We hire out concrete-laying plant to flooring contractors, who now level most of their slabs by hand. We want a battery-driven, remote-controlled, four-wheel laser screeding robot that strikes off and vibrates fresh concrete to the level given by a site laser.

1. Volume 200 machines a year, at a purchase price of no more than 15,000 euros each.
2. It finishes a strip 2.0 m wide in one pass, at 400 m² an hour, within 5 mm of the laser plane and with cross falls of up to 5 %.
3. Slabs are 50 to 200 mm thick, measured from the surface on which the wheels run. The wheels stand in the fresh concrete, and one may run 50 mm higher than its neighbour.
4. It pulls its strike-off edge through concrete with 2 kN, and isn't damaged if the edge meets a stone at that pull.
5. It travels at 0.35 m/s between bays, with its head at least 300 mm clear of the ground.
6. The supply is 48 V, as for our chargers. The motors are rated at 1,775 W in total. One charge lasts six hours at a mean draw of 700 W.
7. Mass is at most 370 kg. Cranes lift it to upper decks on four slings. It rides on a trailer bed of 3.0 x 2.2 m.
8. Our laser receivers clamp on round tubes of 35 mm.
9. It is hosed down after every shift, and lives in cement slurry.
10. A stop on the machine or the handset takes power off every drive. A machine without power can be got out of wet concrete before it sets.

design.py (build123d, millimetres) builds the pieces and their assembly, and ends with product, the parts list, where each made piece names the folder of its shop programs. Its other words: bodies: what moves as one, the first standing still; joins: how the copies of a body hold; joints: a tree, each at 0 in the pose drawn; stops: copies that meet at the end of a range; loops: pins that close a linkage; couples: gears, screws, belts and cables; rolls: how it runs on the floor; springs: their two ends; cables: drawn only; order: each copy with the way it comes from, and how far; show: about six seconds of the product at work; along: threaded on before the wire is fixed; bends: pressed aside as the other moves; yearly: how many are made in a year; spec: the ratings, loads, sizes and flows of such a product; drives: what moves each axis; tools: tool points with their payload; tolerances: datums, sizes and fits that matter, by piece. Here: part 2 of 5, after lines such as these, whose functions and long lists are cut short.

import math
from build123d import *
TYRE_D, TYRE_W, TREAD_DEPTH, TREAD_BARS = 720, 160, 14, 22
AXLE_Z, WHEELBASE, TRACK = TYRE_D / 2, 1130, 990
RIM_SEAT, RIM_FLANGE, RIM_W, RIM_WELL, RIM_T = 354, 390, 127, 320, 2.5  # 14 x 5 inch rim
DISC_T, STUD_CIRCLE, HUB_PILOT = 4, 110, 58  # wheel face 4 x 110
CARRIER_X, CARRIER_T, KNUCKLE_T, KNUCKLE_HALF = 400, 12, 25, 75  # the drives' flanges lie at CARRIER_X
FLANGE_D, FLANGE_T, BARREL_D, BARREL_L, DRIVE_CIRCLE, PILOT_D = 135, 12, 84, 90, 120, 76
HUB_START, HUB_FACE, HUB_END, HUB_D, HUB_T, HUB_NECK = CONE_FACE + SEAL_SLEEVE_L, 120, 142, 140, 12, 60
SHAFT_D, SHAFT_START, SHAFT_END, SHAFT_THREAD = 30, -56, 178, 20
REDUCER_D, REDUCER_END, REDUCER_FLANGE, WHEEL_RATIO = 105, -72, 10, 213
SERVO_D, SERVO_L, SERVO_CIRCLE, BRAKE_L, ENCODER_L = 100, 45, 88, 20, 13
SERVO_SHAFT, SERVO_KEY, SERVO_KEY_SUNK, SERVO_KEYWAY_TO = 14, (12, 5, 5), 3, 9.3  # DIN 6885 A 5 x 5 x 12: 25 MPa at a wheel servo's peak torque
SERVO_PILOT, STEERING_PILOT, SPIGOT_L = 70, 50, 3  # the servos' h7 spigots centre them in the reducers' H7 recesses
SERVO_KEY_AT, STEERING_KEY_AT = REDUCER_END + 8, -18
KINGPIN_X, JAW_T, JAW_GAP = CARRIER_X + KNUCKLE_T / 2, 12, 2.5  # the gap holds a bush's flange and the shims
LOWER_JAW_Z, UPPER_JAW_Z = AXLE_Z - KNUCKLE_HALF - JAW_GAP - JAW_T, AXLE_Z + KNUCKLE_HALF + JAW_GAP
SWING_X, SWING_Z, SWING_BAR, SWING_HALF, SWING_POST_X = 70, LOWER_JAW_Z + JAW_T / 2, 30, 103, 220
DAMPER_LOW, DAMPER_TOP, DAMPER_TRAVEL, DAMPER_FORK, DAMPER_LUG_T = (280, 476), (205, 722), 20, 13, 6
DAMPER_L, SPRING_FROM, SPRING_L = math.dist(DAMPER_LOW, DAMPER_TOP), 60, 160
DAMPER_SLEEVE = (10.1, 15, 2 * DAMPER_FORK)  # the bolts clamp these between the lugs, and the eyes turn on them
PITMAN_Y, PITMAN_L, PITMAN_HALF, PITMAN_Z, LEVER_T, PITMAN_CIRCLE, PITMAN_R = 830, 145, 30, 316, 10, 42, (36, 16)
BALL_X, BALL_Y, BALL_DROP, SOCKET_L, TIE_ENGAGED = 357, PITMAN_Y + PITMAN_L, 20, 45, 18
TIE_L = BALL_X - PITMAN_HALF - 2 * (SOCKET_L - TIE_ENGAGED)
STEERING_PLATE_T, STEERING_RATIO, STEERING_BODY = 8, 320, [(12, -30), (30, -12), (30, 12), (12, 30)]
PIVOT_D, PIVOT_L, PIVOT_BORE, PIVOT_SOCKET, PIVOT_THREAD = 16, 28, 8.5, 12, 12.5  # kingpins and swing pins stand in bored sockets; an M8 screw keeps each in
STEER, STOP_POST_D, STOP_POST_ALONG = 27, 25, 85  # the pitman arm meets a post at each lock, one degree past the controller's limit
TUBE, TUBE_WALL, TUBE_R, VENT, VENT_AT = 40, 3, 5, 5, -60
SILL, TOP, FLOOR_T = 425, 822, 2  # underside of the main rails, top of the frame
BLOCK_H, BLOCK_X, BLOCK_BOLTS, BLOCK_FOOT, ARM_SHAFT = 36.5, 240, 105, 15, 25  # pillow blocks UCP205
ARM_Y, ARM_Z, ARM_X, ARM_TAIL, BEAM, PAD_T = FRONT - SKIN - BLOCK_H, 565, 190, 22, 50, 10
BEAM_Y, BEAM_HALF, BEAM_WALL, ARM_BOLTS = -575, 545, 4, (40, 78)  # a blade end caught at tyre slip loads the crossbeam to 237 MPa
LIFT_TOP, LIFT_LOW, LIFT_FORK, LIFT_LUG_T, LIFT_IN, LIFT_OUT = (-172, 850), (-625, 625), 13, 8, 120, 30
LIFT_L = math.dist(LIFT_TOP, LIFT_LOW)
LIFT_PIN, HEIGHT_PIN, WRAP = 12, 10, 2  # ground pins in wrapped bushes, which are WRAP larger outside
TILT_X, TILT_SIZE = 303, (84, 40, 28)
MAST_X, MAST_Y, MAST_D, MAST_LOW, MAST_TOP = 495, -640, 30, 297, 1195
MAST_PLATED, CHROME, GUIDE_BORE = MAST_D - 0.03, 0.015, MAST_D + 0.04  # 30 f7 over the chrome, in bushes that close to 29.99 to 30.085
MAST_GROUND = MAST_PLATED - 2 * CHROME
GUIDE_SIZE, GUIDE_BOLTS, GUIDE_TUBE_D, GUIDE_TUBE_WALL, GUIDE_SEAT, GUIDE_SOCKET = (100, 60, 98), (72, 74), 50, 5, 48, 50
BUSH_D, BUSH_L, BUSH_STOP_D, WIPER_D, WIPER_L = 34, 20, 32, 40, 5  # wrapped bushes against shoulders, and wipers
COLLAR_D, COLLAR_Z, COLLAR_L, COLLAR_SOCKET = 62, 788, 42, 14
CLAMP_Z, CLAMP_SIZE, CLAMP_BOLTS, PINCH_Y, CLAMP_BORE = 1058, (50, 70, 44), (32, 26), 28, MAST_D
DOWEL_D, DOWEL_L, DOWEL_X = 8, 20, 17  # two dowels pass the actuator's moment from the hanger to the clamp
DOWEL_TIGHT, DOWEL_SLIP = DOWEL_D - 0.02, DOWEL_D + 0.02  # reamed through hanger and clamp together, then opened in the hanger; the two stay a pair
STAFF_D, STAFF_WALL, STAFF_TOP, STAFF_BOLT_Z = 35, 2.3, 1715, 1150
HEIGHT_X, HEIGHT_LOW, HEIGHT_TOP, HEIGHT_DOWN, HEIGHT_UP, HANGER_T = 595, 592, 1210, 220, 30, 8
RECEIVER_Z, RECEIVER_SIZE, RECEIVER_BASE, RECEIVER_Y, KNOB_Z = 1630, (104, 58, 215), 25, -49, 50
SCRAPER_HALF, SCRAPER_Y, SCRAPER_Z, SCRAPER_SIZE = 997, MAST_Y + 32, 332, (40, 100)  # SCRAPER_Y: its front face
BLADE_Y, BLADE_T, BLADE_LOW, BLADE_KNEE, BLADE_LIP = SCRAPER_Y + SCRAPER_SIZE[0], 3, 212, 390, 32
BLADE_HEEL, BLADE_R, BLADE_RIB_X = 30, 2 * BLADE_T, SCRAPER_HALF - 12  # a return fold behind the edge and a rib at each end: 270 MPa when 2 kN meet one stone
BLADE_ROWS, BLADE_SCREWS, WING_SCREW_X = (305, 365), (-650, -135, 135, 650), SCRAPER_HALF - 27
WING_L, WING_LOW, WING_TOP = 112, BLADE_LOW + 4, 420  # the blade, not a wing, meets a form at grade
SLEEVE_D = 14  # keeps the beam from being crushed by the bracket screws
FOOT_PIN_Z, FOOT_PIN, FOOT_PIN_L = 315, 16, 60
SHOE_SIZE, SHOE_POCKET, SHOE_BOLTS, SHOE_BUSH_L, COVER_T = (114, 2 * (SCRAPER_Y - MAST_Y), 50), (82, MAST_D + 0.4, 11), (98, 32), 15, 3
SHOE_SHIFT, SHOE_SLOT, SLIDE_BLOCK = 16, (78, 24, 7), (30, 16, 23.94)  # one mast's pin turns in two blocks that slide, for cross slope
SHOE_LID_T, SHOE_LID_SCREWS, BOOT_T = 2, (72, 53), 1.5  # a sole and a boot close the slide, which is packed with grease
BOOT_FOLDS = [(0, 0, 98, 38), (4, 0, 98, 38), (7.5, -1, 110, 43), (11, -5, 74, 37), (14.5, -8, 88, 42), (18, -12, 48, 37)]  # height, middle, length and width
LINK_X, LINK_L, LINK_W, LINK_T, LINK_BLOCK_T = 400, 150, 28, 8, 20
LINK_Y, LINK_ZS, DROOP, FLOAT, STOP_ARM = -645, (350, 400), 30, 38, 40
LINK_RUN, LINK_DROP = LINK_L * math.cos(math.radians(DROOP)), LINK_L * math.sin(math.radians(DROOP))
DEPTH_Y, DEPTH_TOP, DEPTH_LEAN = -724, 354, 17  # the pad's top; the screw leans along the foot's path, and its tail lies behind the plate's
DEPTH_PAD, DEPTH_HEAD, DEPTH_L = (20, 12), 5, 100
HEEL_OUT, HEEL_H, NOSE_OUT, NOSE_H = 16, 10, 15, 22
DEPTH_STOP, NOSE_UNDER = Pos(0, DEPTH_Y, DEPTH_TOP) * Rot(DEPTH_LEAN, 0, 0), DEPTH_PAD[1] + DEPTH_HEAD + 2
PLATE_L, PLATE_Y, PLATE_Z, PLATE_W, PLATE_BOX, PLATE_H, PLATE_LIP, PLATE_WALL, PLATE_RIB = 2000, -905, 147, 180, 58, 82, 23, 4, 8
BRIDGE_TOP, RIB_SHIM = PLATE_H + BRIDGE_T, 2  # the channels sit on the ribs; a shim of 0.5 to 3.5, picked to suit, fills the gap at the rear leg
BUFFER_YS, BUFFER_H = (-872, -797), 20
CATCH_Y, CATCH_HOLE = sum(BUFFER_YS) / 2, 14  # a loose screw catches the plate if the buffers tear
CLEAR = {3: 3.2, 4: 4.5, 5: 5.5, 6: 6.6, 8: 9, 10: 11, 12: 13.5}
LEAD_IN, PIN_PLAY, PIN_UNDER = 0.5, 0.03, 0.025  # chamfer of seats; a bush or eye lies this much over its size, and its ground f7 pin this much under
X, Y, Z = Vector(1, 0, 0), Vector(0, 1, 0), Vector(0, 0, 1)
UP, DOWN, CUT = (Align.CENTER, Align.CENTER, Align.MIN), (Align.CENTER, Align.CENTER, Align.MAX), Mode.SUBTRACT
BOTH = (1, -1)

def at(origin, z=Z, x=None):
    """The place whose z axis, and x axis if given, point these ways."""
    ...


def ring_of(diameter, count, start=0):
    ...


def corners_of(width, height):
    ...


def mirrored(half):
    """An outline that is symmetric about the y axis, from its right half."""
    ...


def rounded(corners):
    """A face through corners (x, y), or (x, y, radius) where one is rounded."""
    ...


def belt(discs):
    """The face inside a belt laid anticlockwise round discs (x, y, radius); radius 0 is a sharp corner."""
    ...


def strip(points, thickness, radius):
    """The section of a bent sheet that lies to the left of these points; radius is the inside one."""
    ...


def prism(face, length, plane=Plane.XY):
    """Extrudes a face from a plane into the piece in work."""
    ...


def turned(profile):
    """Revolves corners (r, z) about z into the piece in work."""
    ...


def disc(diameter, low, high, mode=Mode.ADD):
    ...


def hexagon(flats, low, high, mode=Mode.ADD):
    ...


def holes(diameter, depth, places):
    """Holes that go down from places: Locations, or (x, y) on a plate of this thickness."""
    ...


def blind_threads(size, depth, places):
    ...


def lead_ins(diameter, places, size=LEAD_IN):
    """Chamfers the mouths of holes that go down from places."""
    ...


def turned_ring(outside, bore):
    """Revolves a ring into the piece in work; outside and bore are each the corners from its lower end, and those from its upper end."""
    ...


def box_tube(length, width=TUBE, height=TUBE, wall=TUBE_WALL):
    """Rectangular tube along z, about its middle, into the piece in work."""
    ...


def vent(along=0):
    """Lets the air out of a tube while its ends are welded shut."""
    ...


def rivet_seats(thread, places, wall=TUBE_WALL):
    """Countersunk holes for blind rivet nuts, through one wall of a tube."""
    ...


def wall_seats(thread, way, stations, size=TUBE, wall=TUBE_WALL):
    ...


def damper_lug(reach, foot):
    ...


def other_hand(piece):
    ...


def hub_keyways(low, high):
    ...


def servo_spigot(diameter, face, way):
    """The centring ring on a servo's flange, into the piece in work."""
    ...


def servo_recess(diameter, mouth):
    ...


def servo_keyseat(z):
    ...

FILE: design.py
def keyed_bore(depth, mouth):
    """A reducer's input bore, into the piece in work."""
    holes(SERVO_SHAFT, depth, [mouth])
    lead_ins(SERVO_SHAFT, [mouth])
    with Locations(mouth):
        Box(SERVO_KEYWAY_TO, SERVO_KEY[1], depth, align=(Align.MIN, Align.CENTER, Align.MAX), mode=CUT)


def make_reducer_case():
    with BuildPart() as case:
        disc(REDUCER_D, REDUCER_END, -FLANGE_T)
        disc(FLANGE_D, -FLANGE_T - REDUCER_FLANGE, -FLANGE_T)
        disc(PILOT_D - 0.04, -FLANGE_T, 3 - FLANGE_T)
        disc(60.2, REDUCER_END + 16, 0, CUT)
        disc(84.2, REDUCER_END + 15.9, -27.9, CUT)
        disc(30.1, REDUCER_END, 0, CUT)
        servo_recess(SERVO_PILOT, at((0, 0, REDUCER_END), -Z))
        holes(CLEAR[8], REDUCER_FLANGE, [Pos(x, y, -FLANGE_T) for x, y in ring_of(DRIVE_CIRCLE, 6)])
        holes(5, 12, [at((x, y, REDUCER_END), -Z) for x, y in ring_of(SERVO_CIRCLE, 4, 45)])
    return case.part


def make_reducer_output():
    with BuildPart() as output:
        disc(84, REDUCER_END + 16, -28)
        disc(60, -28, 3 - FLANGE_T)
        disc(SHAFT_D, REDUCER_END, 0, CUT)
        hub_keyways(REDUCER_END, 0)
    return output.part


def make_reducer_input():
    with BuildPart() as eccentric:
        disc(30, REDUCER_END + 0.5, REDUCER_END + 15.5)
        keyed_bore(15, at((0, 0, REDUCER_END + 0.5), -Z))
    return eccentric.part


SERVO_END, SERVO_PLUG = REDUCER_END - SERVO_L, (SERVO_D / 2 + 14, 0, REDUCER_END - SERVO_L / 2)


def make_servo_stator():
    with BuildPart() as stator:
        disc(SERVO_D, SERVO_END, REDUCER_END)
        chamfer(stator.edges().filter_by(GeomType.CIRCLE), 1)
        with Locations(at(SERVO_PLUG, X)):
            Cylinder(10, 18, align=DOWN)  # one plug for power, brake and encoder
        disc(56, SERVO_END + 6, REDUCER_END - 6, CUT)
        disc(SERVO_SHAFT + 0.1, SERVO_END, REDUCER_END, CUT)
        servo_spigot(SERVO_PILOT, REDUCER_END, 1)
        holes(CLEAR[5], SERVO_L, [Pos(x, y, REDUCER_END) for x, y in ring_of(SERVO_CIRCLE, 4, 45)])
    return stator.part


def make_servo_rotor():
    with BuildPart() as rotor:
        disc(SERVO_SHAFT, SERVO_END - BRAKE_L - 8, REDUCER_END + 15)
        chamfer(rotor.edges().sort_by(Axis.Z)[-1], LEAD_IN)
        servo_keyseat(SERVO_KEY_AT)
        disc(55, SERVO_END + 6.2, REDUCER_END - 6.2)
        disc(54, SERVO_END - 8, SERVO_END - 4)  # brake disc
    return rotor.part


def make_servo_brake():
    with BuildPart() as brake:
        disc(74, SERVO_END - BRAKE_L, SERVO_END)
        with Locations(at((0, 0, SERVO_END - BRAKE_L + 6), X)):  # release lever; it latches open for towing
            Cylinder(3, 66, align=UP)
            with Locations((0, 0, 52)):
                Cylinder(6, 22, align=UP)
        disc(56, SERVO_END - 8.2, SERVO_END - 3.8, CUT)
        disc(16, SERVO_END - BRAKE_L, SERVO_END, CUT)
    return brake.part


def make_servo_encoder():
    with BuildPart() as encoder:
        disc(58, SERVO_END - BRAKE_L - ENCODER_L, SERVO_END - BRAKE_L)
        fillet(encoder.edges().sort_by(Axis.Z)[0], 4)
        disc(15, SERVO_END - BRAKE_L - 9, SERVO_END, CUT)
    return encoder.part


def make_wheel_stud():
    with BuildPart() as stud:
        turned([(0, -4), (9, -4), (9, 0), (6.02, 0), (6.02, HUB_T - 1), (5, HUB_T - 1), (5, 28), (4.2, 29), (0, 29)])
    return stud.part


# ---------------------------------------------------------------- wheels
DISC_Z = CARRIER_X + HUB_FACE - TRACK / 2


def make_rim():
    with BuildPart() as rim:
        half = [(RIM_FLANGE / 2, RIM_W / 2 + 7), (RIM_FLANGE / 2 - 3, RIM_W / 2), (RIM_SEAT / 2, RIM_W / 2), (RIM_SEAT / 2, 36), (RIM_WELL / 2, 22)]
        revolve(Plane.XZ * strip([*((r, -z) for r, z in half), *half[::-1]], RIM_T, 2), Axis.Z)
        turned([(HUB_PILOT / 2, DISC_Z), (132, DISC_Z, 10), (RIM_WELL / 2 - 1, 2), (RIM_WELL / 2 - 1, 2 + DISC_T + 1), (133.5, DISC_Z + DISC_T, 12), (HUB_PILOT / 2, DISC_Z + DISC_T)])
        with BuildSketch(Plane.XY.offset(DISC_Z)):
            with PolarLocations(104, 6, 30):
                RectangleRounded(34, 64, 14)
            with PolarLocations(STUD_CIRCLE / 2, 4, 45):
                Circle(CLEAR[10] / 2)
        extrude(amount=DISC_T, mode=CUT)
        with Locations(at((RIM_SEAT / 2 - 9, 0, 31), (Z - X).normalized(), Y)):
            Cylinder(4, 30, align=UP)  # valve
    return rim.part


def make_tyre():
    crown, bead, side, floor = TYRE_D / 2, RIM_W / 2, TYRE_W / 2, TYRE_D / 2 - TREAD_DEPTH
    shoulder = [(crown - 80, side - 2), (crown - 36, side - 10), (floor - 9, 53), (floor, 11)]  # the floor of the tread, from the sidewall in
    with BuildSketch(Plane.XZ) as carcass:
        with BuildLine():
            for s in BOTH:
                Polyline((200, s * (bead - 12)), (RIM_SEAT / 2, s * (bead - 14)), (RIM_SEAT / 2, s * (bead - 2)), (RIM_SEAT / 2 + 2, s * bead), (RIM_FLANGE / 2 + 2, s * bead))
                ThreePointArc((RIM_FLANGE / 2 + 2, s * bead), (255, s * (side - 1)), (crown - 80, s * (side - 2)))
                ThreePointArc((200, s * (bead - 12)), (260, s * (side - 8)), (crown - 44, s * (side - 18)))
            Polyline(*shoulder, *((r, -z) for r, z in shoulder[::-1]))
            ThreePointArc((crown - 44, side - 18), (floor - 8, 0), (crown - 44, 18 - side))
        make_face()
    with BuildPart() as band:  # what the tread blocks are cut from
        half = [(crown, 11), (crown - 3, 32), (crown - 9, 53), (crown - 22, side - 3), (crown - 66, side + 3), (crown - 71, side - 8), *((r - 3, z - 2) for r, z in shoulder[1:])]
        turned([*half, *((r, -z) for r, z in half[::-1])])
    pattern = [[(-40, -50), (-16, -50), (4, -14), (-20, -14)], [(-17, -8), (7, -8), (39, 50), (15, 50)],  # a slanting bar in two blocks
               [(28, -48), (72, -48), (50, -16)], [(-52, -90), (-10, -90), (-14, -57), (-44, -57)], [(10, 90), (52, 90), (44, 57), (14, 57)]]  # a wedge and two shoulder lugs
    blocks = [[extrude(Plane.YZ.offset(-270) * rounded([(u, s * v) for u, v in block]), amount=100, dir=-X) & band.part for block in pattern] for s in BOTH]
    with BuildPart() as tyre:
        revolve(carcass.sketch, Axis.Z)
        add([block.rotate(Axis.Z, 90 + 360 * k / TREAD_BARS, transform=True) for k in range(TREAD_BARS) for block in blocks[k % 2]])
    return tyre.part


# ---------------------------------------------------------------- swing arms and steering
PIVOT_R = PIVOT_D / 2 - 0.01  # h6 in an H7 socket
PIVOT_OUTSIDE = [(PIVOT_R - LEAD_IN, 0), (PIVOT_R, 1)], [(PIVOT_R - LEAD_IN, PIVOT_L), (PIVOT_R, PIVOT_L - 1)]
PIVOT_INSIDE = [(PIVOT_BORE / 2, 0)], [(PIVOT_BORE / 2, PIVOT_L)]


def make_pivot_pin():
    with BuildPart() as pin:
        turned_ring(PIVOT_OUTSIDE, PIVOT_INSIDE)
    return pin.part


def pivot_sockets(places):
    holes(PIVOT_D, PIVOT_SOCKET, places)
    lead_ins(PIVOT_D, places)
    blind_threads(8, PIVOT_THREAD, [spot * Pos(0, 0, -PIVOT_SOCKET) for spot in places])


def make_swing_plate():
    with BuildPart() as plate:
        root, post = SWING_X + SWING_BAR / 2 - KINGPIN_X, SWING_POST_X - KINGPIN_X
        prism(belt([(0, 0, 22), (root, 76, 0), (root, -76, 0)]), JAW_T)
        with BuildSketch():
            add(rounded([(root + 22, -44, 10), (post - 42, -33, 10), (post - 42, 33, 10), (root + 22, 44, 10)]))
        extrude(amount=JAW_T, mode=CUT)
        holes(18, JAW_T, [(0, 0)])
    return plate.part


def make_swing_jaw():
    with BuildPart() as jaw:
        heel = SWING_POST_X - TUBE / 2 - KINGPIN_X
        prism(belt([(0, 0, 22), (heel, 41, 5), (heel, -41, 5)]), JAW_T)
        holes(18, JAW_T, [(0, 0)])
    return jaw.part


def make_swing_post():
    with BuildPart() as post:
        box_tube(UPPER_JAW_Z - LOWER_JAW_Z - JAW_T, TUBE, 2 * TUBE)
        vent()
    return post.part


def make_swing_bar():
    with BuildPart() as bar:
        Box(SWING_BAR, SWING_BAR, 2 * (SWING_HALF - JAW_GAP))
        pivot_sockets([at(Z * s * (SWING_HALF - JAW_GAP), Z * s) for s in BOTH])
    return bar.part


def make_lower_damper_lug():
    return damper_lug(DAMPER_LOW[1] - UPPER_JAW_Z - JAW_T, 36)


def knuckle_outline(stock=0):
    """stock is left on the two thrust faces."""
    flat, side = 30, 52
    corner = flat - stock * (KNUCKLE_HALF - flat) / (KNUCKLE_HALF - side)
    return rounded(mirrored([(corner, -KNUCKLE_HALF - stock), (KNUCKLE_HALF, -side, 8), (KNUCKLE_HALF, side, 8), (corner, KNUCKLE_HALF + stock)]))


def make_knuckle():
    with BuildPart() as knuckle:
        prism(knuckle_outline(), KNUCKLE_T)
        holes(BARREL_D, KNUCKLE_T, [(0, 0)])
        lead_ins(BARREL_D, [at((0, 0, 0), -Z)], 1)
        holes(8, KNUCKLE_T, ring_of(DRIVE_CIRCLE, 6))
        pivot_sockets([at((0, s * KNUCKLE_HALF, KNUCKLE_T / 2), Y * s) for s in BOTH])
    return knuckle.part


def make_steering_arm():
    with BuildPart() as arm:
        ball = (BALL_X - KINGPIN_X, BALL_Y - WHEELBASE)
        prism(belt([(*ball, 16), (KNUCKLE_T / 2, -KNUCKLE_HALF - 14, 0), (KNUCKLE_T / 2, -KNUCKLE_HALF, 0), (-KNUCKLE_T / 2, -KNUCKLE_HALF, 0)]), LEVER_T)
        holes(12, LEVER_T, [ball])
    return arm.part


def make_pitman_arm():
    with BuildPart() as arm:
        prism(belt([(0, 0, PITMAN_R[0]), *((s * PITMAN_HALF, PITMAN_L, PITMAN_R[1]) for s in BOTH)]), LEVER_T)
        holes(12, LEVER_T, [(s * PITMAN_HALF, PITMAN_L) for s in BOTH])
        holes(CLEAR[8], LEVER_T, ring_of(PITMAN_CIRCLE, 4, 45))
        holes(12.4, LEVER_T, [(0, 0)])
        holes(44, LEVER_T, [(0, PITMAN_L - 55)])
    return arm.part


PITMAN_FLANK = math.degrees(math.atan2(PITMAN_L, PITMAN_HALF) - math.acos((PITMAN_R[0] - PITMAN_R[1]) / math.hypot(PITMAN_L, PITMAN_HALF)))
STOP_POST_AT = Vector(PITMAN_R[0] + STOP_POST_D / 2, STOP_POST_ALONG).rotate(Axis.Z, PITMAN_FLANK - STEER)


def make_steering_stop():
    with BuildPart() as post:
        disc(STOP_POST_D, 0, SILL - STEERING_PLATE_T - PITMAN_Z)
    return post.part


TIE_END, TIE_THREAD = [(4.8, TIE_L / 2), (6, TIE_L / 2 - 1.2)], 32


def make_tie_rod():
    with BuildPart() as rod:
        turned([(0, TIE_L / 2), *TIE_END, *((r, -z) for r, z in TIE_END[::-1]), (0, -TIE_L / 2)])
    return rod.part


def make_ball_stud():
    with BuildPart() as stud:
        Sphere(9.5)
        disc(10, 0, BALL_DROP)
        hexagon(17, BALL_DROP - 5, BALL_DROP)
        disc(12, BALL_DROP, BALL_DROP + 18)
    return stud.part


def make_ball_socket():
    with BuildPart() as socket:
        turned([(0, -13), (14, -13, 9), (14, 5), (0, 5)])
        with Locations(at((SOCKET_L, 0, 0), X)):
            Cylinder(9, SOCKET_L - 11, align=DOWN)
        holes(12, TIE_ENGAGED + 5, [at((SOCKET_L, 0, 0), X)])
        Sphere(9.54, mode=CUT)
    return socket.part


GEAR_H = SILL - STEERING_PLATE_T - PITMAN_Z - LEVER_T  # the steering reducer, from its output face up to its flange


def make_steering_reducer_case():
    with BuildPart() as case:
        disc(100, 5, GEAR_H)
        disc(FLANGE_D, GEAR_H - REDUCER_FLANGE, GEAR_H)
        disc(BARREL_D, GEAR_H, GEAR_H + 6)
        disc(63.2, 0, 20, CUT)
        disc(80.2, 14.9, 40.1, CUT)
        disc(30.1, 40, GEAR_H + 6, CUT)
        servo_recess(STEERING_PILOT, Pos(0, 0, GEAR_H + 6))
        holes(CLEAR[8], REDUCER_FLANGE, [Pos(x, y, GEAR_H) for x, y in ring_of(DRIVE_CIRCLE, 4, 45)])
        holes(5, 12, [Pos(x, y, GEAR_H + 6) for x, y in ring_of(70, 4, 45)])
    return case.part


def make_steering_reducer_output():
    with BuildPart() as output:
        disc(63, 0, 15)
        disc(80, 15, 40)
        disc(12, -6, 0)
        holes(8, 14, [at((x, y, 0), -Z) for x, y in ring_of(PITMAN_CIRCLE, 4, 45)])
    return output.part


def make_steering_reducer_input():
    with BuildPart() as sun:
        disc(30, 40.5, GEAR_H + 5.5)
        keyed_bore(27.5, Pos(0, 0, GEAR_H + 5.5))
    return sun.part


def make_steering_stator():
    with BuildPart() as stator:
        with BuildSketch():
            RectangleRounded(60, 60, 6)  # servo flange 60 square, 70 bolt circle
        extrude(amount=8)
        prism(rounded(mirrored(STEERING_BODY)), 100)
        disc(52, 100, 122)  # brake and encoder
        with Locations((0, 0, 122)):
            Cylinder(9, 12, align=UP)
        disc(36, 10, 66, CUT)
        disc(SERVO_SHAFT + 0.1, 0, 112, CUT)
        servo_spigot(STEERING_PILOT, 0, -1)
        holes(CLEAR[5], 8, ring_of(70, 4, 45))
    return stator.part


def make_steering_rotor():
    with BuildPart() as rotor:
        disc(SERVO_SHAFT, -26, 110)
        chamfer(rotor.edges().sort_by(Axis.Z)[0], LEAD_IN)
        servo_keyseat(STEERING_KEY_AT)
        disc(35, 10.2, 65.8)
    return rotor.part


def eye(diameter, width, bore, z):
    """An eye with its pin along y, into the piece in work."""
    with Locations(at((0, 0, z), Y)):
        Cylinder(diameter / 2, width)
        Cylinder(bore / 2, width + 20, mode=CUT)


def make_damper_body():
    with BuildPart() as body:
        disc(18, 0, 26)
        disc(30, 24, 150)
        disc(52, SPRING_FROM - 6, SPRING_FROM)
        eye(24, 2 * DAMPER_FORK - 0.4, DAMPER_SLEEVE[1] + 0.05, 0)
        disc(24.1, 90 - DAMPER_TRAVEL, 110 + DAMPER_TRAVEL, CUT)
        disc(10.1, 110, 150, CUT)
    return body.part


def make_damper_rod():
    with BuildPart() as rod:
        disc(24, 90, 110)
        disc(10, 110, DAMPER_L)
        turned([(0, SPRING_FROM + SPRING_L), (25, SPRING_FROM + SPRING_L), (25, SPRING_FROM + SPRING_L + 4), (9, SPRING_FROM + SPRING_L + 12), (9, DAMPER_L), (0, DAMPER_L)])
        eye(24, 2 * DAMPER_FORK - 0.4, DAMPER_SLEEVE[1] + 0.05, DAMPER_L)
    return rod.part


def make_damper_spring():
    wire, mean, turns = 6.5, 43, 11
    with BuildPart() as spring:
        with BuildLine():
            coil = Helix((SPRING_L - wire) / turns, SPRING_L - wire, mean / 2, center=(0, 0, wire / 2))
        with BuildSketch(Plane(coil @ 0, z_dir=coil % 0)):
            Circle(wire / 2)
        sweep(path=coil, is_frenet=True)
    return spring.part


# ---------------------------------------------------------------- arms, crossbeam and lift
ARM_END = BEAM_Y + BEAM / 2 + 2 * PAD_T
ARM_L = ARM_Y + ARM_TAIL - ARM_END
JOURNAL_R, JOURNAL_CHAMFER = ARM_SHAFT / 2 - 0.01, 1  # h6
TILT_SCREWS = [TILT_X + s * (TILT_SIZE[0] / 2 + 7) for s in BOTH]


def make_arm():
    with BuildPart() as arm:
        box_tube(ARM_L, BEAM, BEAM)
        holes(ARM_SHAFT, BEAM, [at((BEAM / 2, 0, ARM_L / 2 - ARM_TAIL), X)])
    return arm.part


def make_arm_shaft():
    with BuildPart() as shaft:
        Cylinder(JOURNAL_R, 2 * BLOCK_X + 46)
        chamfer(shaft.edges().filter_by(GeomType.CIRCLE), JOURNAL_CHAMFER)
    return shaft.part


def flange_plate(width, height, bolts, bore):
    with BuildPart() as plate:
        with BuildSketch():
            RectangleRounded(width, height, 5)
        extrude(amount=PAD_T)
        holes(bore, PAD_T, corners_of(*bolts))
    return plate.part


def make_arm_flange():
    return flange_plate(70, 108, ARM_BOLTS, 10)


def make_beam_flange():
    return flange_plate(70, 108, ARM_BOLTS, CLEAR[10])


def make_guide_pad():
    return flange_plate(GUIDE_SIZE[0], GUIDE_SIZE[2], GUIDE_BOLTS, 8)


def make_crossbeam():
    with BuildPart() as beam:
        box_tube(2 * BEAM_HALF, BEAM, BEAM, BEAM_WALL)
        wall_seats(5, Y, TILT_SCREWS, BEAM, BEAM_WALL)
    return beam.part


def make_lower_lift_lug():
    with BuildPart() as lug:
        face, top = BEAM_Y - BEAM / 2 - LIFT_LOW[0], ARM_Z + BEAM / 2 - LIFT_LOW[1]
        prism(belt([(0, 0, 16), (face - 14, top - 36, 0), (face + 36, top - 36, 0), (face + 36, top + 10, 0)]), LIFT_LUG_T)
        with Locations((face + BEAM / 2, top - BEAM / 2, 0)):
            Box(BEAM, BEAM, LIFT_LUG_T, align=UP, mode=CUT)  # sits on the crossbeam's edge
        holes(LIFT_PIN + WRAP, LIFT_LUG_T, [(0, 0)])
    return lug.part


def make_pillow_block():
    with BuildPart() as housing:
        with BuildSketch():
            RectangleRounded(140, 38, 11)
        extrude(amount=BLOCK_FOOT)
        prism(belt([(0, BLOCK_H, 34.5), (-39, 5, 0), (39, 5, 0)]), 23, Plane.XZ.offset(-11.5))
        with Locations(Pos(0, 0, BLOCK_H) * Rot(0, 40, 0)):
            Cylinder(3, 42, align=UP)  # grease nipple
        holes(33.8, 40, [at((0, 20, BLOCK_H), Y)])
        holes(46, 3, [at((0, s * 11.5, BLOCK_H), Y * s) for s in BOTH])
        with Locations(at((0, 0, BLOCK_H), Y)):
            Cylinder(20.05, 8.1, mode=CUT)
        with BuildSketch():
            with GridLocations(BLOCK_BOLTS, 0, 2, 1):
                SlotOverall(18, 13)
        extrude(amount=BLOCK_FOOT, mode=CUT)
    return housing.part


def make_pillow_ring():
    with BuildPart() as ring:
        disc(33.7, -14.3, 19.8)
        disc(40, -4, 4)  # the balls
        disc(ARM_SHAFT, -15, 20, CUT)
        holes(6, 8, [at((18, 0, 14.8), X)])
    return ring.part


LIFT_TUBE_FROM, LIFT_TUBE_END, LIFT_MOTOR_AT = 118, 320, (24, 66)
SCREW_D, LIFT_LEAD, LIFT_WORM_RATIO, LIFT_SCREW_END = 16, 4, 20, 296  # inside the actuator
HAND_DRIVE = at((LIFT_MOTOR_AT[0], -29, LIFT_MOTOR_AT[1]), -Y)  # behind a plug, a 6 mm key or a cordless drill turns the worm and raises a dead head


def make_lift_gearbox():
    with BuildPart() as box:
        with BuildSketch(Plane.XZ):
            add(rounded([(-36, 20, 6), (50, 34, 20), (50, 100, 20), (25, LIFT_TUBE_FROM), (-25, LIFT_TUBE_FROM), (-36, 80, 6)]))
        extrude(amount=29, both=True)
        fillet([e for f in box.faces().filter_by(Axis.Y) for e in f.edges()], 3)
        with Locations((0, 0, 15)):
            Box(26, 2 * LIFT_FORK - 0.6, 30)
        eye(26, 2 * LIFT_FORK - 0.6, LIFT_PIN + PIN_PLAY, 0)
        with Locations(at((LIFT_MOTOR_AT[0], 29, LIFT_MOTOR_AT[1]), Y)):
            Cylinder(27, 106, align=UP)  # motor, square to the screw
        fillet(box.edges().group_by(Axis.Y)[-1], 5)
        disc(42, LIFT_TUBE_FROM - 20, LIFT_TUBE_FROM, CUT)
        disc(46, LIFT_TUBE_FROM - 20, LIFT_TUBE_FROM - 14, CUT)
        disc(SCREW_D + 0.1, 40, LIFT_TUBE_FROM, CUT)
        disc(38, LIFT_MOTOR_AT[1] - 8.1, LIFT_MOTOR_AT[1] + 8.1, CUT)
        with Locations(at((LIFT_MOTOR_AT[0], -22, LIFT_MOTOR_AT[1]), Y)):
            Cylinder(6.05, 150, align=UP, mode=CUT)
        with Locations(at((LIFT_MOTOR_AT[0], 44.9, LIFT_MOTOR_AT[1]), Y)):
            Cylinder(16.5, 64.2, align=UP, mode=CUT)
        holes(10, 8, [HAND_DRIVE])
    return box.part


def make_hand_drive_plug():
    with BuildPart() as plug:
        shank(10, 6)
        disc(14, 0, 3)
        hexagon(6, -2, 3, CUT)
    return plug.part


def make_lift_rotor():
    with BuildPart() as rotor:  # armature and worm
        with Locations(at((LIFT_MOTOR_AT[0], -21, LIFT_MOTOR_AT[1]), Y)):
            Cylinder(6, 148, align=UP)
        with Locations(at((LIFT_MOTOR_AT[0], 45, LIFT_MOTOR_AT[1]), Y)):
            Cylinder(16, 64, align=UP)
        with BuildSketch(Plane(HAND_DRIVE)):
            RegularPolygon(3, 6, major_radius=False)
        extrude(amount=-16, mode=CUT)
    return rotor.part


def make_lift_screw():
    with BuildPart() as screw:
        disc(SCREW_D, 41, LIFT_SCREW_END)
        disc(35.8, LIFT_MOTOR_AT[1] - 8, LIFT_MOTOR_AT[1] + 8)  # worm wheel
    return screw.part


def make_lift_tube():
    with BuildPart() as tube:
        disc(42, LIFT_TUBE_FROM - 20, LIFT_TUBE_END)
        chamfer(tube.edges().sort_by(Axis.Z)[-1], 2)
        disc(46, LIFT_TUBE_FROM - 20, LIFT_TUBE_FROM - 14)  # collar, held between the gearbox's halves
        disc(25.2, 0, LIFT_TUBE_END, CUT)
        disc(34.2, 0, LIFT_TUBE_END - 22, CUT)
    return tube.part


def make_lift_rod():
    with BuildPart() as rod:
        nut_at = LIFT_TUBE_FROM + LIFT_IN
        disc(25, nut_at, LIFT_L + 13)
        chamfer(rod.edges().sort_by(Axis.Z)[-1], 3)
        disc(34, nut_at, nut_at + 28)  # bronze nut
        disc(SCREW_D + 0.2, nut_at, LIFT_SCREW_END + LIFT_IN + 4, CUT)
        holes(LIFT_PIN + PIN_PLAY, 30, [at((0, 15, LIFT_L), Y)])
    return rod.part


def make_tilt_sensor():
    with BuildPart() as sensor:
        Box(*TILT_SIZE, align=UP)
        fillet(sensor.edges().group_by(Axis.Z)[-1] + sensor.edges().filter_by(Axis.Z), 4)
        Box(TILT_SIZE[0] + 28, 24, 3, align=UP)
        with Locations(at((-TILT_SIZE[0] / 2, 11, 17), -X)):
            Cylinder(6, 38, align=UP)  # plug
        holes(CLEAR[5], 3, [(x - TILT_X, 0) for x in TILT_SCREWS])
    return sensor.part


BUNDLE = {"left height": (-14, 12), "vibrator": (-3.5, 7), "right height": (7, 12), "tilt": (17, 6)}  # leads on the left arm: across it, and diameter
ARM_RUN, ARM_TIE_Y, BEAM_TIES, BEAM_LEAD = (-345, -470), -405, (140, 236), (-BEAM / 2 - 6.3, 5)  # the right actuator's lead goes on along the crossbeam
BEAM_CORNERS = [(u * (BEAM / 2 - TUBE_R), v * (BEAM / 2 - TUBE_R), TUBE_R) for u, v in ((-1, -1), (1, -1), (1, 1), (-1, 1))]


def on_arm(name):
    """A lead's middle from the arm's, and the radius that it takes up."""
    across, diameter = BUNDLE[name]
    return across, (BEAM + diameter) / 2 + 0.3, diameter / 2 + 0.3


def make_arm_tie():
    return cable_tie([*BEAM_CORNERS[:3], *map(on_arm, ("tilt", "right height", "left height")), BEAM_CORNERS[3]])


def make_beam_tie():
    return cable_tie([*BEAM_CORNERS, (*BEAM_LEAD, 6.3)])


def tube_plug(width, height, wall):
    with BuildPart() as plug:
        with BuildSketch():
            RectangleRounded(width, height, wall + TUBE_R - TUBE_WALL)
        extrude(amount=3)
        with BuildSketch():
            RectangleRounded(width - 2 * wall, height - 2 * wall, TUBE_R - TUBE_WALL)
            Rectangle(width - 2 * wall - 5, height - 2 * wall - 5, mode=CUT)
        extrude(amount=-14)
    return plug.part


# ---------------------------------------------------------------- masts
GUIDE_LOW = ARM_Z - GUIDE_SIZE[2] / 2
GUIDE_TOP, SPIGOT_R = GUIDE_LOW + GUIDE_SIZE[2], GUIDE_SEAT / 2 + 0.02  # the tube's ends are pressed in, up to their shoulders
GUIDE_TUBE_L = COLLAR_Z - GUIDE_TOP
GUIDE_SPIGOTS = [[(SPIGOT_R - LEAD_IN, z + s * (socket - 0.5)), (SPIGOT_R, z + s * (socket - 2)), (SPIGOT_R, z), (GUIDE_TUBE_D / 2, z)]
                 for s, z, socket in ((-1, 0, GUIDE_SOCKET), (1, GUIDE_TUBE_L, COLLAR_SOCKET))]
COLLAR_SET_Z, SLIT = 7, 2
COLLAR_OUTSIDE = [(COLLAR_D / 2 - 1, 0), (COLLAR_D / 2, 1), (COLLAR_D / 2, COLLAR_L - 6), (COLLAR_D / 2 + 2, COLLAR_L - 6), (COLLAR_D / 2 + 2, COLLAR_L - 1), (COLLAR_D / 2 + 1, COLLAR_L)]
COLLAR_SOCKET_BORE = [(GUIDE_SEAT / 2 + LEAD_IN, 0), (GUIDE_SEAT / 2, LEAD_IN), (GUIDE_SEAT / 2, COLLAR_SOCKET), (BUSH_STOP_D / 2, COLLAR_SOCKET)]
BUSH_SEAT = [(WIPER_D / 2 + LEAD_IN, 0), (WIPER_D / 2, LEAD_IN), (WIPER_D / 2, WIPER_L), (BUSH_D / 2 + LEAD_IN, WIPER_L), (BUSH_D / 2, WIPER_L + LEAD_IN), (BUSH_D / 2, WIPER_L + BUSH_L),
             (BUSH_STOP_D / 2, WIPER_L + BUSH_L)]  # inward from the face

COLLAR_WIPER_BORE = [(r, COLLAR_L - depth) for r, depth in BUSH_SEAT]
MAST_NOSE = [(MAST_GROUND / 2 - 1, 0), (MAST_GROUND / 2, 3)]  # opens the wipers' lips


def make_guide_block():
    with BuildPart() as block:
        width, depth, height = GUIDE_SIZE
        with BuildSketch():
            RectangleRounded(width, depth, 2)
        extrude(amount=height)
        revolve(Plane.XZ * rounded([(0, 0), *BUSH_SEAT, (BUSH_STOP_D / 2, height), (0, height)]), Axis.Z, mode=CUT)
        holes(GUIDE_SEAT, GUIDE_SOCKET, [Pos(0, 0, height)])
        lead_ins(GUIDE_SEAT, [Pos(0, 0, height)])
        holes(CLEAR[8], depth, [at((x, -depth / 2, height / 2 + z), -Y) for x, z in corners_of(*GUIDE_BOLTS)])
    return block.part


def round_tube(diameter, wall, length):
    disc(diameter, 0, length)
    disc(diameter - 2 * wall, 0, length, CUT)


def make_guide_tube():
    with BuildPart() as tube:
        turned_ring(GUIDE_SPIGOTS, [[(GUIDE_TUBE_D / 2 - GUIDE_TUBE_WALL, spigot[0][1])] for spigot in GUIDE_SPIGOTS])
    return tube.part


def make_guide_collar():
    with BuildPart() as collar:
        turned(COLLAR_OUTSIDE + COLLAR_WIPER_BORE + COLLAR_SOCKET_BORE[::-1])
        holes(6, 12, [at((s * COLLAR_D / 2, 0, COLLAR_SET_Z), X * s) for s in BOTH])
    return collar.part


def make_guide_bush():
    with BuildPart() as bush:
        disc(BUSH_D, 0, BUSH_L)
        disc(GUIDE_BORE, 0, BUSH_L, CUT)
    return bush.part


def make_wiper():
    with BuildPart() as wiper:
        turned([(WIPER_D / 2, 0), (WIPER_D / 2, WIPER_L), (MAST_D / 2 + 2, WIPER_L), (MAST_D / 2 + 0.6, WIPER_L + 2), (MAST_GROUND / 2, WIPER_L + 2), (MAST_GROUND / 2, WIPER_L + 1), (MAST_D / 2 + 1, 0)])
    return wiper.part


def make_mast():
    with BuildPart() as mast:
        length = MAST_TOP - MAST_LOW  # solid: the two masts carry the blade's whole drag in bending
        turned([(0, 0), *MAST_NOSE, *((r, length - z) for r, z in MAST_NOSE[::-1]), (0, length)])
        holes(FOOT_PIN, MAST_D, [at((0, MAST_D / 2, FOOT_PIN_Z - MAST_LOW), Y)])
        holes(8, FOOT_PIN_Z - MAST_LOW, [at((0, 0, 0), -Z)])  # the pin's set screw
        holes(CLEAR[6], MAST_D, [at((0, MAST_D / 2, STAFF_BOLT_Z - MAST_LOW), Y)])
    return mast.part


STAFF_LOW = CLAMP_Z + CLAMP_SIZE[2]


def make_staff():
    with BuildPart() as staff:
        round_tube(STAFF_D, STAFF_WALL, STAFF_TOP - STAFF_LOW)
        holes(CLEAR[6], STAFF_D, [at((0, STAFF_D / 2, STAFF_BOLT_Z - STAFF_LOW), Y)])
    return staff.part


def make_staff_plug():
    with BuildPart() as plug:
        bore = STAFF_D / 2 - STAFF_WALL
        ribs = [corner for z in (-2, -5, -8) for corner in ((bore - 0.5, z), (bore + 0.04, z), (bore + 0.04, z - 0.8), (bore - 0.5, z - 2))]  # as they sit in the tube
        turned([(0, 4), (STAFF_D / 2, 4, 2), (STAFF_D / 2, 0), (bore - 0.5, 0), *ribs, (bore - 3, -10), (bore - 3, 0), (0, 0)])
    return plug.part


CLAMP_FACE = -GUIDE_SIZE[1] / 2


def make_mast_clamp():
    with BuildPart() as clamp:
        width, depth, height = CLAMP_SIZE
        with BuildSketch():
            with Locations((0, CLAMP_FACE + depth / 2)):
                RectangleRounded(width, depth, 3)
        extrude(amount=height)
        holes(CLAMP_BORE, height, [(0, 0)])
        lead_ins(CLAMP_BORE, [Pos(0, 0, height), at((0, 0, 0), -Z)])
        with Locations((0, depth / 2, 0)):
            Box(SLIT, depth, height, align=UP, mode=CUT)
        holes(8, width, [at((width / 2, PINCH_Y, height / 2), X)])
        holes(CLEAR[8], width / 2, [at((width / 2, PINCH_Y, height / 2), X)])
        blind_threads(6, 14, [at((x, CLAMP_FACE, height / 2 + z), -Y) for x, z in corners_of(*CLAMP_BOLTS)])
        holes(DOWEL_TIGHT, DOWEL_L - HANGER_T + 4, [at((s * DOWEL_X, CLAMP_FACE, height / 2), -Y) for s in BOTH])
    return clamp.part


def make_hanger():
    with BuildPart() as hanger:
        width, _, height = CLAMP_SIZE
        out, top = HEIGHT_X - MAST_X, HEIGHT_TOP - CLAMP_Z - height / 2
        prism(rounded([(-width / 2, -height / 2, 4), (64, -height / 2, 10), (64, top - 13, 6), (out + 14, top - 13, 10), (out + 14, top + 13, 10), (44, top + 13, 10),
                       (44, 4, 6), (width / 2, 4, 6), (width / 2, height / 2, 4), (-width / 2, height / 2, 4)]), HANGER_T)
        holes(CLEAR[6], HANGER_T, corners_of(*CLAMP_BOLTS))
        holes(DOWEL_SLIP, HANGER_T, [(s * DOWEL_X, 0) for s in BOTH])
        holes(HEIGHT_PIN + WRAP, HANGER_T, [(out, top)])
    return hanger.part


def make_actuator_foot():
    with BuildPart() as foot:
        width, _, height = GUIDE_SIZE
        out, rise = HEIGHT_X - MAST_X, HEIGHT_LOW - ARM_Z
        prism(rounded([(-width / 2, -height / 2, 5), (width / 2, -height / 2, 5), (width / 2, -6, 6), (out + 14, rise - 15, 8), (out + 14, rise + 13, 8),
                       (width / 2 + 6, rise + 13, 6), (width / 2, height / 2, 5), (-width / 2, height / 2, 5)]), HANGER_T)
        holes(CLEAR[8], HANGER_T, corners_of(*GUIDE_BOLTS))
        holes(HEIGHT_PIN + WRAP, HANGER_T, [(out, rise)])
    return foot.part


HEIGHT_L, HEIGHT_GEAR, HEIGHT_MOTOR_X, HEIGHT_ROD = HEIGHT_TOP - HEIGHT_LOW, (16, 48), 42, 22
HEIGHT_LEAD, HEIGHT_RATIO, HEIGHT_SCREW_END, BALL_NUT = 5, 6.25, 345, (28, 40)  # inside the actuator


def make_height_housing():
    with BuildPart() as housing:
        with BuildSketch(Plane.XY.offset(HEIGHT_GEAR[0])):
            with Locations((HEIGHT_MOTOR_X / 2, 0)):
                SlotCenterToCenter(HEIGHT_MOTOR_X, 46)
        extrude(amount=HEIGHT_GEAR[1] - HEIGHT_GEAR[0])
        fillet(housing.edges().group_by(Axis.Z)[0] + housing.edges().group_by(Axis.Z)[-1], 4)
        disc(40, HEIGHT_GEAR[1] - 5, HEIGHT_L - HEIGHT_DOWN - 15)
        with Locations((0, 0, 9)):
            Box(22, HEIGHT_ROD, 18)
        eye(22, HEIGHT_ROD, HEIGHT_PIN + PIN_PLAY, 0)
        Box(30, HANGER_T + 0.4, 26.4, mode=CUT)
        disc(HEIGHT_ROD + 0.2, HEIGHT_GEAR[1], HEIGHT_L, CUT)
        disc(BALL_NUT[0] + 0.2, HEIGHT_GEAR[1] - 1, HEIGHT_SCREW_END, CUT)
        disc(SCREW_D + 0.1, 20, HEIGHT_GEAR[1], CUT)
        with BuildSketch(Plane.XY.offset(25.9)):  # room for the gears
            with Locations((HEIGHT_MOTOR_X / 2, 0)):
                SlotCenterToCenter(HEIGHT_MOTOR_X, 42)
        extrude(amount=8.2, mode=CUT)
        holes(28, 14, [Pos(HEIGHT_MOTOR_X, 0, HEIGHT_GEAR[1])])
    return housing.part


def make_height_motor():
    with BuildPart() as motor:
        with Locations((HEIGHT_MOTOR_X, 0, HEIGHT_GEAR[1])):
            Cylinder(19, 66, align=UP)
            Cylinder(14, 13, align=DOWN)  # planetary stage
        fillet(motor.edges().sort_by(Axis.Z)[-1], 3)
        holes(6.1, 80, [Pos(HEIGHT_MOTOR_X, 0, HEIGHT_GEAR[1] + 62)])
        holes(19, 44.2, [Pos(HEIGHT_MOTOR_X, 0, HEIGHT_GEAR[1] + 50.1)])
    return motor.part


def make_height_rotor():
    with BuildPart() as rotor:
        for diameter, low, length in ((6, 26, 82), (18, HEIGHT_GEAR[1] + 6, 44), (41.6, 26, 8)):  # shaft, magnets and gear
            with Locations((HEIGHT_MOTOR_X, 0, low)):
                Cylinder(diameter / 2, length, align=UP)
    return rotor.part


def make_height_screw():
    with BuildPart() as screw:
        disc(SCREW_D, 21, HEIGHT_SCREW_END)
        disc(41.6, 26, 34)  # gear
    return screw.part


def make_height_rod():
    with BuildPart() as rod:
        nut_at = HEIGHT_GEAR[1] + HEIGHT_DOWN + 3  # it may run on past its end switches
        disc(HEIGHT_ROD, nut_at, HEIGHT_L + 14)
        chamfer(rod.edges().sort_by(Axis.Z)[-1], 3)
        disc(BALL_NUT[0], nut_at, nut_at + BALL_NUT[1])
        disc(SCREW_D + 0.1, nut_at, HEIGHT_SCREW_END + HEIGHT_DOWN + 4, CUT)
        holes(HEIGHT_PIN + PIN_PLAY, 30, [at((0, 15, HEIGHT_L), Y)])
        with Locations((0, 0, HEIGHT_L + 1)):
            Box(30, HANGER_T + 0.4, 28.4, mode=CUT)
    return rod.part


RECEIVER_PLUG = (-34, RECEIVER_Y, -42)


def make_receiver_display():
    with BuildPart() as display:
        face = Plane.XZ.offset(RECEIVER_SIZE[1] / 2 - RECEIVER_Y)
        with BuildSketch(face):  # lamps for up, level, power and down
            with Locations((4, 160)):
                RegularPolygon(15, 3, rotation=90)
            with Locations((4, 125)):
                Rectangle(26, 9)
            with Locations((4, 66)):
                Rectangle(12, 8)
            with Locations((4, 90)):
                RegularPolygon(15, 3, rotation=-90)
        extrude(amount=-3)
        with BuildSketch(face.offset(-3)):
            with Locations((4, 118)):
                Rectangle(34, 118)
        extrude(amount=-2)
    return display.part


def make_receiver_window():
    lamps = make_receiver_display()
    with BuildPart() as window:
        width, depth, height = RECEIVER_SIZE
        with BuildSketch(Plane.XY.offset(RECEIVER_BASE)):
            with Locations((0, RECEIVER_Y)):
                RectangleRounded(width, depth, 12)
        extrude(amount=height - RECEIVER_BASE)
        fillet(window.edges().group_by(Axis.Z)[-1], 5)
        add(lamps, mode=CUT)
    return window.part


def make_receiver_base():
    with BuildPart() as base:
        width, depth, _ = RECEIVER_SIZE
        with BuildSketch():
            with Locations((0, RECEIVER_Y)):
                RectangleRounded(width + 8, depth + 4, 12)
        extrude(amount=RECEIVER_BASE)
        with Locations((0, RECEIVER_Y + depth / 2, 4)):
            Box(56, 46, 72, align=(Align.CENTER, Align.MIN, Align.MIN))  # mast clamp
        disc(STAFF_D + 0.2, 0, 80, CUT)
        holes(8, 14, [at((28, 0, KNOB_Z), X)])
        with Locations((-4, RECEIVER_Y, 0)):
            Cylinder(11, 52, align=DOWN)  # angled plug
        with Locations(at(RECEIVER_PLUG, X)):
            Cylinder(8, 30, align=UP)
    return base.part


def make_receiver_knob():
    with BuildPart() as knob:
        disc(8, 0, 24)
        disc(14, 20, 30)
        with Locations((0, 0, 34)):
            Box(34, 7, 16)
        fillet(knob.edges().filter_by(Axis.Y).group_by(SortBy.LENGTH)[-1].group_by(Axis.Z)[-1], 5)
    return knob.part


def make_dust_cap():
    with BuildPart() as cap:
        turned([(0, 0), (3, 0), (3, -4), (13, -4, 3), (13, -18), (10, -18), (10, -8), (0, -8)])
    return cap.part


# ---------------------------------------------------------------- scraper
BLADE_HOLES = [(x, z) for x in (*BLADE_SCREWS, -WING_SCREW_X, WING_SCREW_X) for z in BLADE_ROWS]
SHOE_X = MAST_X + SHOE_SHIFT
BRACKET_HOLES = [(s * LINK_X, z) for s in BOTH for z in BLADE_ROWS] + [(s * SHOE_X + u, FOOT_PIN_Z + v) for s in BOTH for u, v in corners_of(*SHOE_BOLTS)]
COVER_SCREWS = [s * SHOE_BOLTS[0] / 2 for s in BOTH]


def make_scraper_beam():
    with BuildPart() as beam:
        depth = SCRAPER_SIZE[0]
        box_tube(2 * SCRAPER_HALF, *SCRAPER_SIZE)
        rivet_seats(6, [at((depth / 2, z - SCRAPER_Z, x), X) for x, z in BLADE_HOLES])
        holes(SLEEVE_D, depth, [at((depth / 2, z - SCRAPER_Z, x), X) for x, z in BRACKET_HOLES])
    return beam.part


def make_sleeve():
    with BuildPart() as sleeve:
        round_tube(SLEEVE_D, (SLEEVE_D - CLEAR[8]) / 2, SCRAPER_SIZE[0])
    return sleeve.part


def make_blade():
    with BuildPart() as blade:
        lip = (BLADE_LIP * math.sin(math.radians(30)), BLADE_KNEE + BLADE_LIP * math.cos(math.radians(30)))
        prism(strip([lip, (0, BLADE_KNEE), (0, BLADE_LOW + BLADE_T), (BLADE_T - BLADE_HEEL, BLADE_LOW + BLADE_T)], BLADE_T, BLADE_R), 2 * SCRAPER_HALF - 2, Plane.YZ.offset(1 - SCRAPER_HALF))
        holes(CLEAR[6], BLADE_T, [at((x, BLADE_T, z), Y) for x, z in BLADE_HOLES])
        holes(16, BLADE_T, [at((x, BLADE_T, z), Y) for x, z in BRACKET_HOLES])  # clear of the bracket screws' heads: a worn blade comes off alone
    return blade.part


def make_blade_rib():
    heel, beam, toe, nose, relief = BLADE_LOW + BLADE_T, SCRAPER_Z - SCRAPER_SIZE[1] / 2, BLADE_T - BLADE_HEEL, 2 - SCRAPER_SIZE[0], BLADE_R + 1
    with BuildPart() as rib:  # props the fold's end; the blade is pushed up until its ribs bear under the beam, and then screwed tight
        prism(rounded([(0, beam), (0, heel + relief), (-relief, heel), (toe, heel), (nose, beam, 2)]), BLADE_T)
    return rib.part


def make_right_wing():
    with BuildPart() as wing:
        low, high, root = BLADE_LOW + 8, BLADE_KNEE - 6, 2 * BLADE_T
        prism(strip([(-46, 0), (BLADE_T, 0), (BLADE_T, root + 2)], BLADE_T, BLADE_T), high - low, Plane.XY.offset(low))
        outline = [(root + 2, low), (root + 22, WING_LOW, 5), (WING_L, WING_LOW, 5), (WING_L, WING_TOP, 5), (root + 26, WING_TOP, 5), (root + 2, high)]
        prism(rounded(outline), BLADE_T, Plane.YZ)
        holes(CLEAR[6], BLADE_T, [at((WING_SCREW_X - SCRAPER_HALF, BLADE_T, z), Y) for z in BLADE_ROWS])
    return wing.part


def make_left_wing():
    return other_hand(make_right_wing())


def shoe():
    """The block that a mast's foot stands in, into the piece in work."""
    _, depth, height = SHOE_SIZE
    Box(*SHOE_SIZE)
    with BuildSketch() as pocket:
        RectangleRounded(*SHOE_POCKET)
    extrude(pocket.sketch, amount=height / 2, both=True, mode=CUT)
    blind_threads(8, 19, [at((x, depth / 2, z), Y) for x, z in corners_of(*SHOE_BOLTS)])
    blind_threads(6, 12, [at((x, -depth / 2, 0), -Y) for x in COVER_SCREWS])


def make_pin_shoe():
    with BuildPart() as block:
        shoe()
        holes(FOOT_PIN + WRAP, SHOE_SIZE[1], [at((SHOE_SHIFT, SHOE_SIZE[1] / 2, 0), Y)])
    return block.part


def make_slot_shoe():
    with BuildPart() as block:
        shoe()
        with BuildSketch(Plane.XZ):
            RectangleRounded(*SHOE_SLOT)
        extrude(amount=SHOE_SIZE[1], both=True, mode=CUT)
        blind_threads(4, 8.5, [at((x, y, s * SHOE_SIZE[2] / 2), Z * s) for x, y in corners_of(*SHOE_LID_SCREWS) for s in BOTH])
        holes(6, (SHOE_SIZE[0] - SHOE_POCKET[0]) / 2, [at(X * (SHOE_SIZE[0] / 2), X)])  # for the grease nipple
    return block.part


def make_slide_block():
    with BuildPart() as block:
        Box(*SLIDE_BLOCK)
        holes(FOOT_PIN + PIN_PLAY, SLIDE_BLOCK[1], [at((0, SLIDE_BLOCK[1] / 2, 0), Y)])
    return block.part


def make_shoe_cover():
    with BuildPart() as cover:  # keeps the pin in and closes the shoe's front
        with BuildSketch():
            RectangleRounded(SHOE_SIZE[0], SHOE_SIZE[2], 3)
        extrude(amount=COVER_T)
        holes(CLEAR[6], COVER_T, [(x, 0) for x in COVER_SCREWS])
    return cover.part


def shoe_lid(thickness):
    """A plate that covers the slot shoe's top or underside, into the piece in work."""
    with BuildSketch() as outline:
        RectangleRounded(SHOE_SIZE[0], SHOE_SIZE[1] - 1, 3)
    extrude(outline.sketch, amount=thickness)
    holes(CLEAR[4], thickness, corners_of(*SHOE_LID_SCREWS))


def make_shoe_sole():
    with BuildPart() as sole:
        shoe_lid(SHOE_LID_T)
    return sole.part


def make_boot_frame():
    with BuildPart() as frame:
        shoe_lid(SHOE_LID_T)
        with BuildSketch():
            SlotOverall(*(size + 1 for size in BOOT_FOLDS[0][2:]))
        extrude(amount=SHOE_LID_T, mode=CUT)
    return frame.part


def make_shoe_boot():
    top = BOOT_FOLDS[-1][0]
    with BuildPart() as boot:  # its neck is stretched over the mast, and lets spent grease out
        shoe_lid(BOOT_T)
        for wall, mode in ((0, Mode.ADD), (BOOT_T, CUT)):
            for z, x, length, width in BOOT_FOLDS:
                with BuildSketch(Plane((x, 0, z))):
                    SlotOverall(length - 6 * wall, width - 2 * wall)
            loft(ruled=True, mode=mode)
        with BuildSketch(Plane((x, 0, top))):
            SlotOverall(length, width)
        extrude(amount=BOOT_T)
        with Locations((-SHOE_SHIFT, 0, top)):
            Cylinder(MAST_D / 2 + BOOT_T, 5, align=UP)
            Cylinder(MAST_GROUND / 2 - 0.1, 5, align=UP, mode=CUT)
    return boot.part


def make_grease_nipple():
    with BuildPart() as nipple:  # DIN 71412 A, M6
        shank(6, 5.5)
        hexagon(7, 0, 3)
        turned([(0, 3), (3, 3), (2.2, 6), (3.25, 7.5), (3.25, 8.2), (2, 10), (0, 10)])
    return nipple.part


# ---------------------------------------------------------------- links and vibrating plate
def link_stop():
    """Where a screw's shoulder ends the lower link's rise, from its pivot."""
    a, off = math.radians(DROOP - FLOAT), LINK_W / 2 + 5
    return -STOP_ARM * math.cos(a) - off * math.sin(a), -STOP_ARM * math.sin(a) + off * math.cos(a)


def depth_spot(back, down, pivot):
    """A place behind the depth screw's axis and under its pad's top, from a lower link's pivot."""
    spot = (DEPTH_STOP * Pos(0, back, -down)).position
    return spot.Y - pivot[0], spot.Z - pivot[1]


LINK_STOP, LINK_PITCH = link_stop(), LINK_ZS[1] - LINK_ZS[0]
FOOT_Y, FOOT_Z = LINK_Y - LINK_RUN, LINK_ZS[0] - LINK_DROP
FOOT_SOLE = PLATE_Z + BRIDGE_TOP + BUFFER_H - FOOT_Z


def make_link_bracket():
    with BuildPart() as bracket:
        back, pivot, seat = SCRAPER_Y - LINK_Y, (LINK_Y, LINK_ZS[0]), NOSE_UNDER + NOSE_H
        nose = [(*depth_spot(u, v, pivot), 4) for u, v in ((NOSE_OUT + 5, NOSE_UNDER), (-NOSE_OUT, NOSE_UNDER), (-NOSE_OUT, seat), (NOSE_OUT + 5, seat))]
        prism(rounded([(back, -60), (back, LINK_PITCH + 18, 8), (-16, LINK_PITCH + 18, 12), (-54, 34, 12), *nose, (-20, -60, 12)]), LINK_BLOCK_T)
        holes(8, LINK_BLOCK_T, [(0, 0), (0, LINK_PITCH), LINK_STOP])
        holes(10, NOSE_H, [at((*depth_spot(0, NOSE_UNDER, pivot), LINK_BLOCK_T / 2), Y.rotate(Axis.Z, DEPTH_LEAN))])
        blind_threads(8, 19, [at((back, z - LINK_ZS[0], LINK_BLOCK_T / 2), X) for z in BLADE_ROWS])
    return bracket.part


def make_link():
    with BuildPart() as link:
        with BuildSketch():
            SlotCenterToCenter(LINK_L, LINK_W)
        extrude(amount=LINK_T)
        holes(12, LINK_T, [(s * LINK_L / 2, 0) for s in BOTH])
    return link.part


def make_link_foot():
    with BuildPart() as foot:
        toe = BUFFER_YS[0] - FOOT_Y - 18
        heel = [(*depth_spot(u, v, (FOOT_Y, FOOT_Z)), 4) for u, v in (((FOOT_Y + 17 - DEPTH_Y) / math.cos(math.radians(DEPTH_LEAN)), 0), (HEEL_OUT, 0), (HEEL_OUT, -HEEL_H), (-2.5 * HEEL_OUT, -2 * HEEL_H))]
        prism(rounded([(toe, FOOT_SOLE), (17, FOOT_SOLE, 8), *heel, (-17, LINK_PITCH + 17, 14), (-42, FOOT_SOLE + 36, 12), (toe, FOOT_SOLE + 32, 8)]), LINK_BLOCK_T)
        holes(8, LINK_BLOCK_T, [(0, 0), (0, LINK_PITCH)])
        blind_threads(8, 22, [at((y - FOOT_Y, FOOT_SOLE, LINK_BLOCK_T / 2), -Y) for y in (*BUFFER_YS, CATCH_Y)])
    return foot.part


def make_depth_screw():
    with BuildPart() as screw:
        shank(10, DEPTH_L)
        hexagon(17, 0, DEPTH_HEAD - 1)
        disc(DEPTH_PAD[0], DEPTH_HEAD - 1, DEPTH_HEAD)
    return screw.part


def make_depth_pad():
    with BuildPart() as pad:
        disc(DEPTH_PAD[0], DEPTH_HEAD, DEPTH_HEAD + DEPTH_PAD[1])
        fillet(pad.edges().sort_by(Axis.Z)[-1], 1.5)
    return pad.part
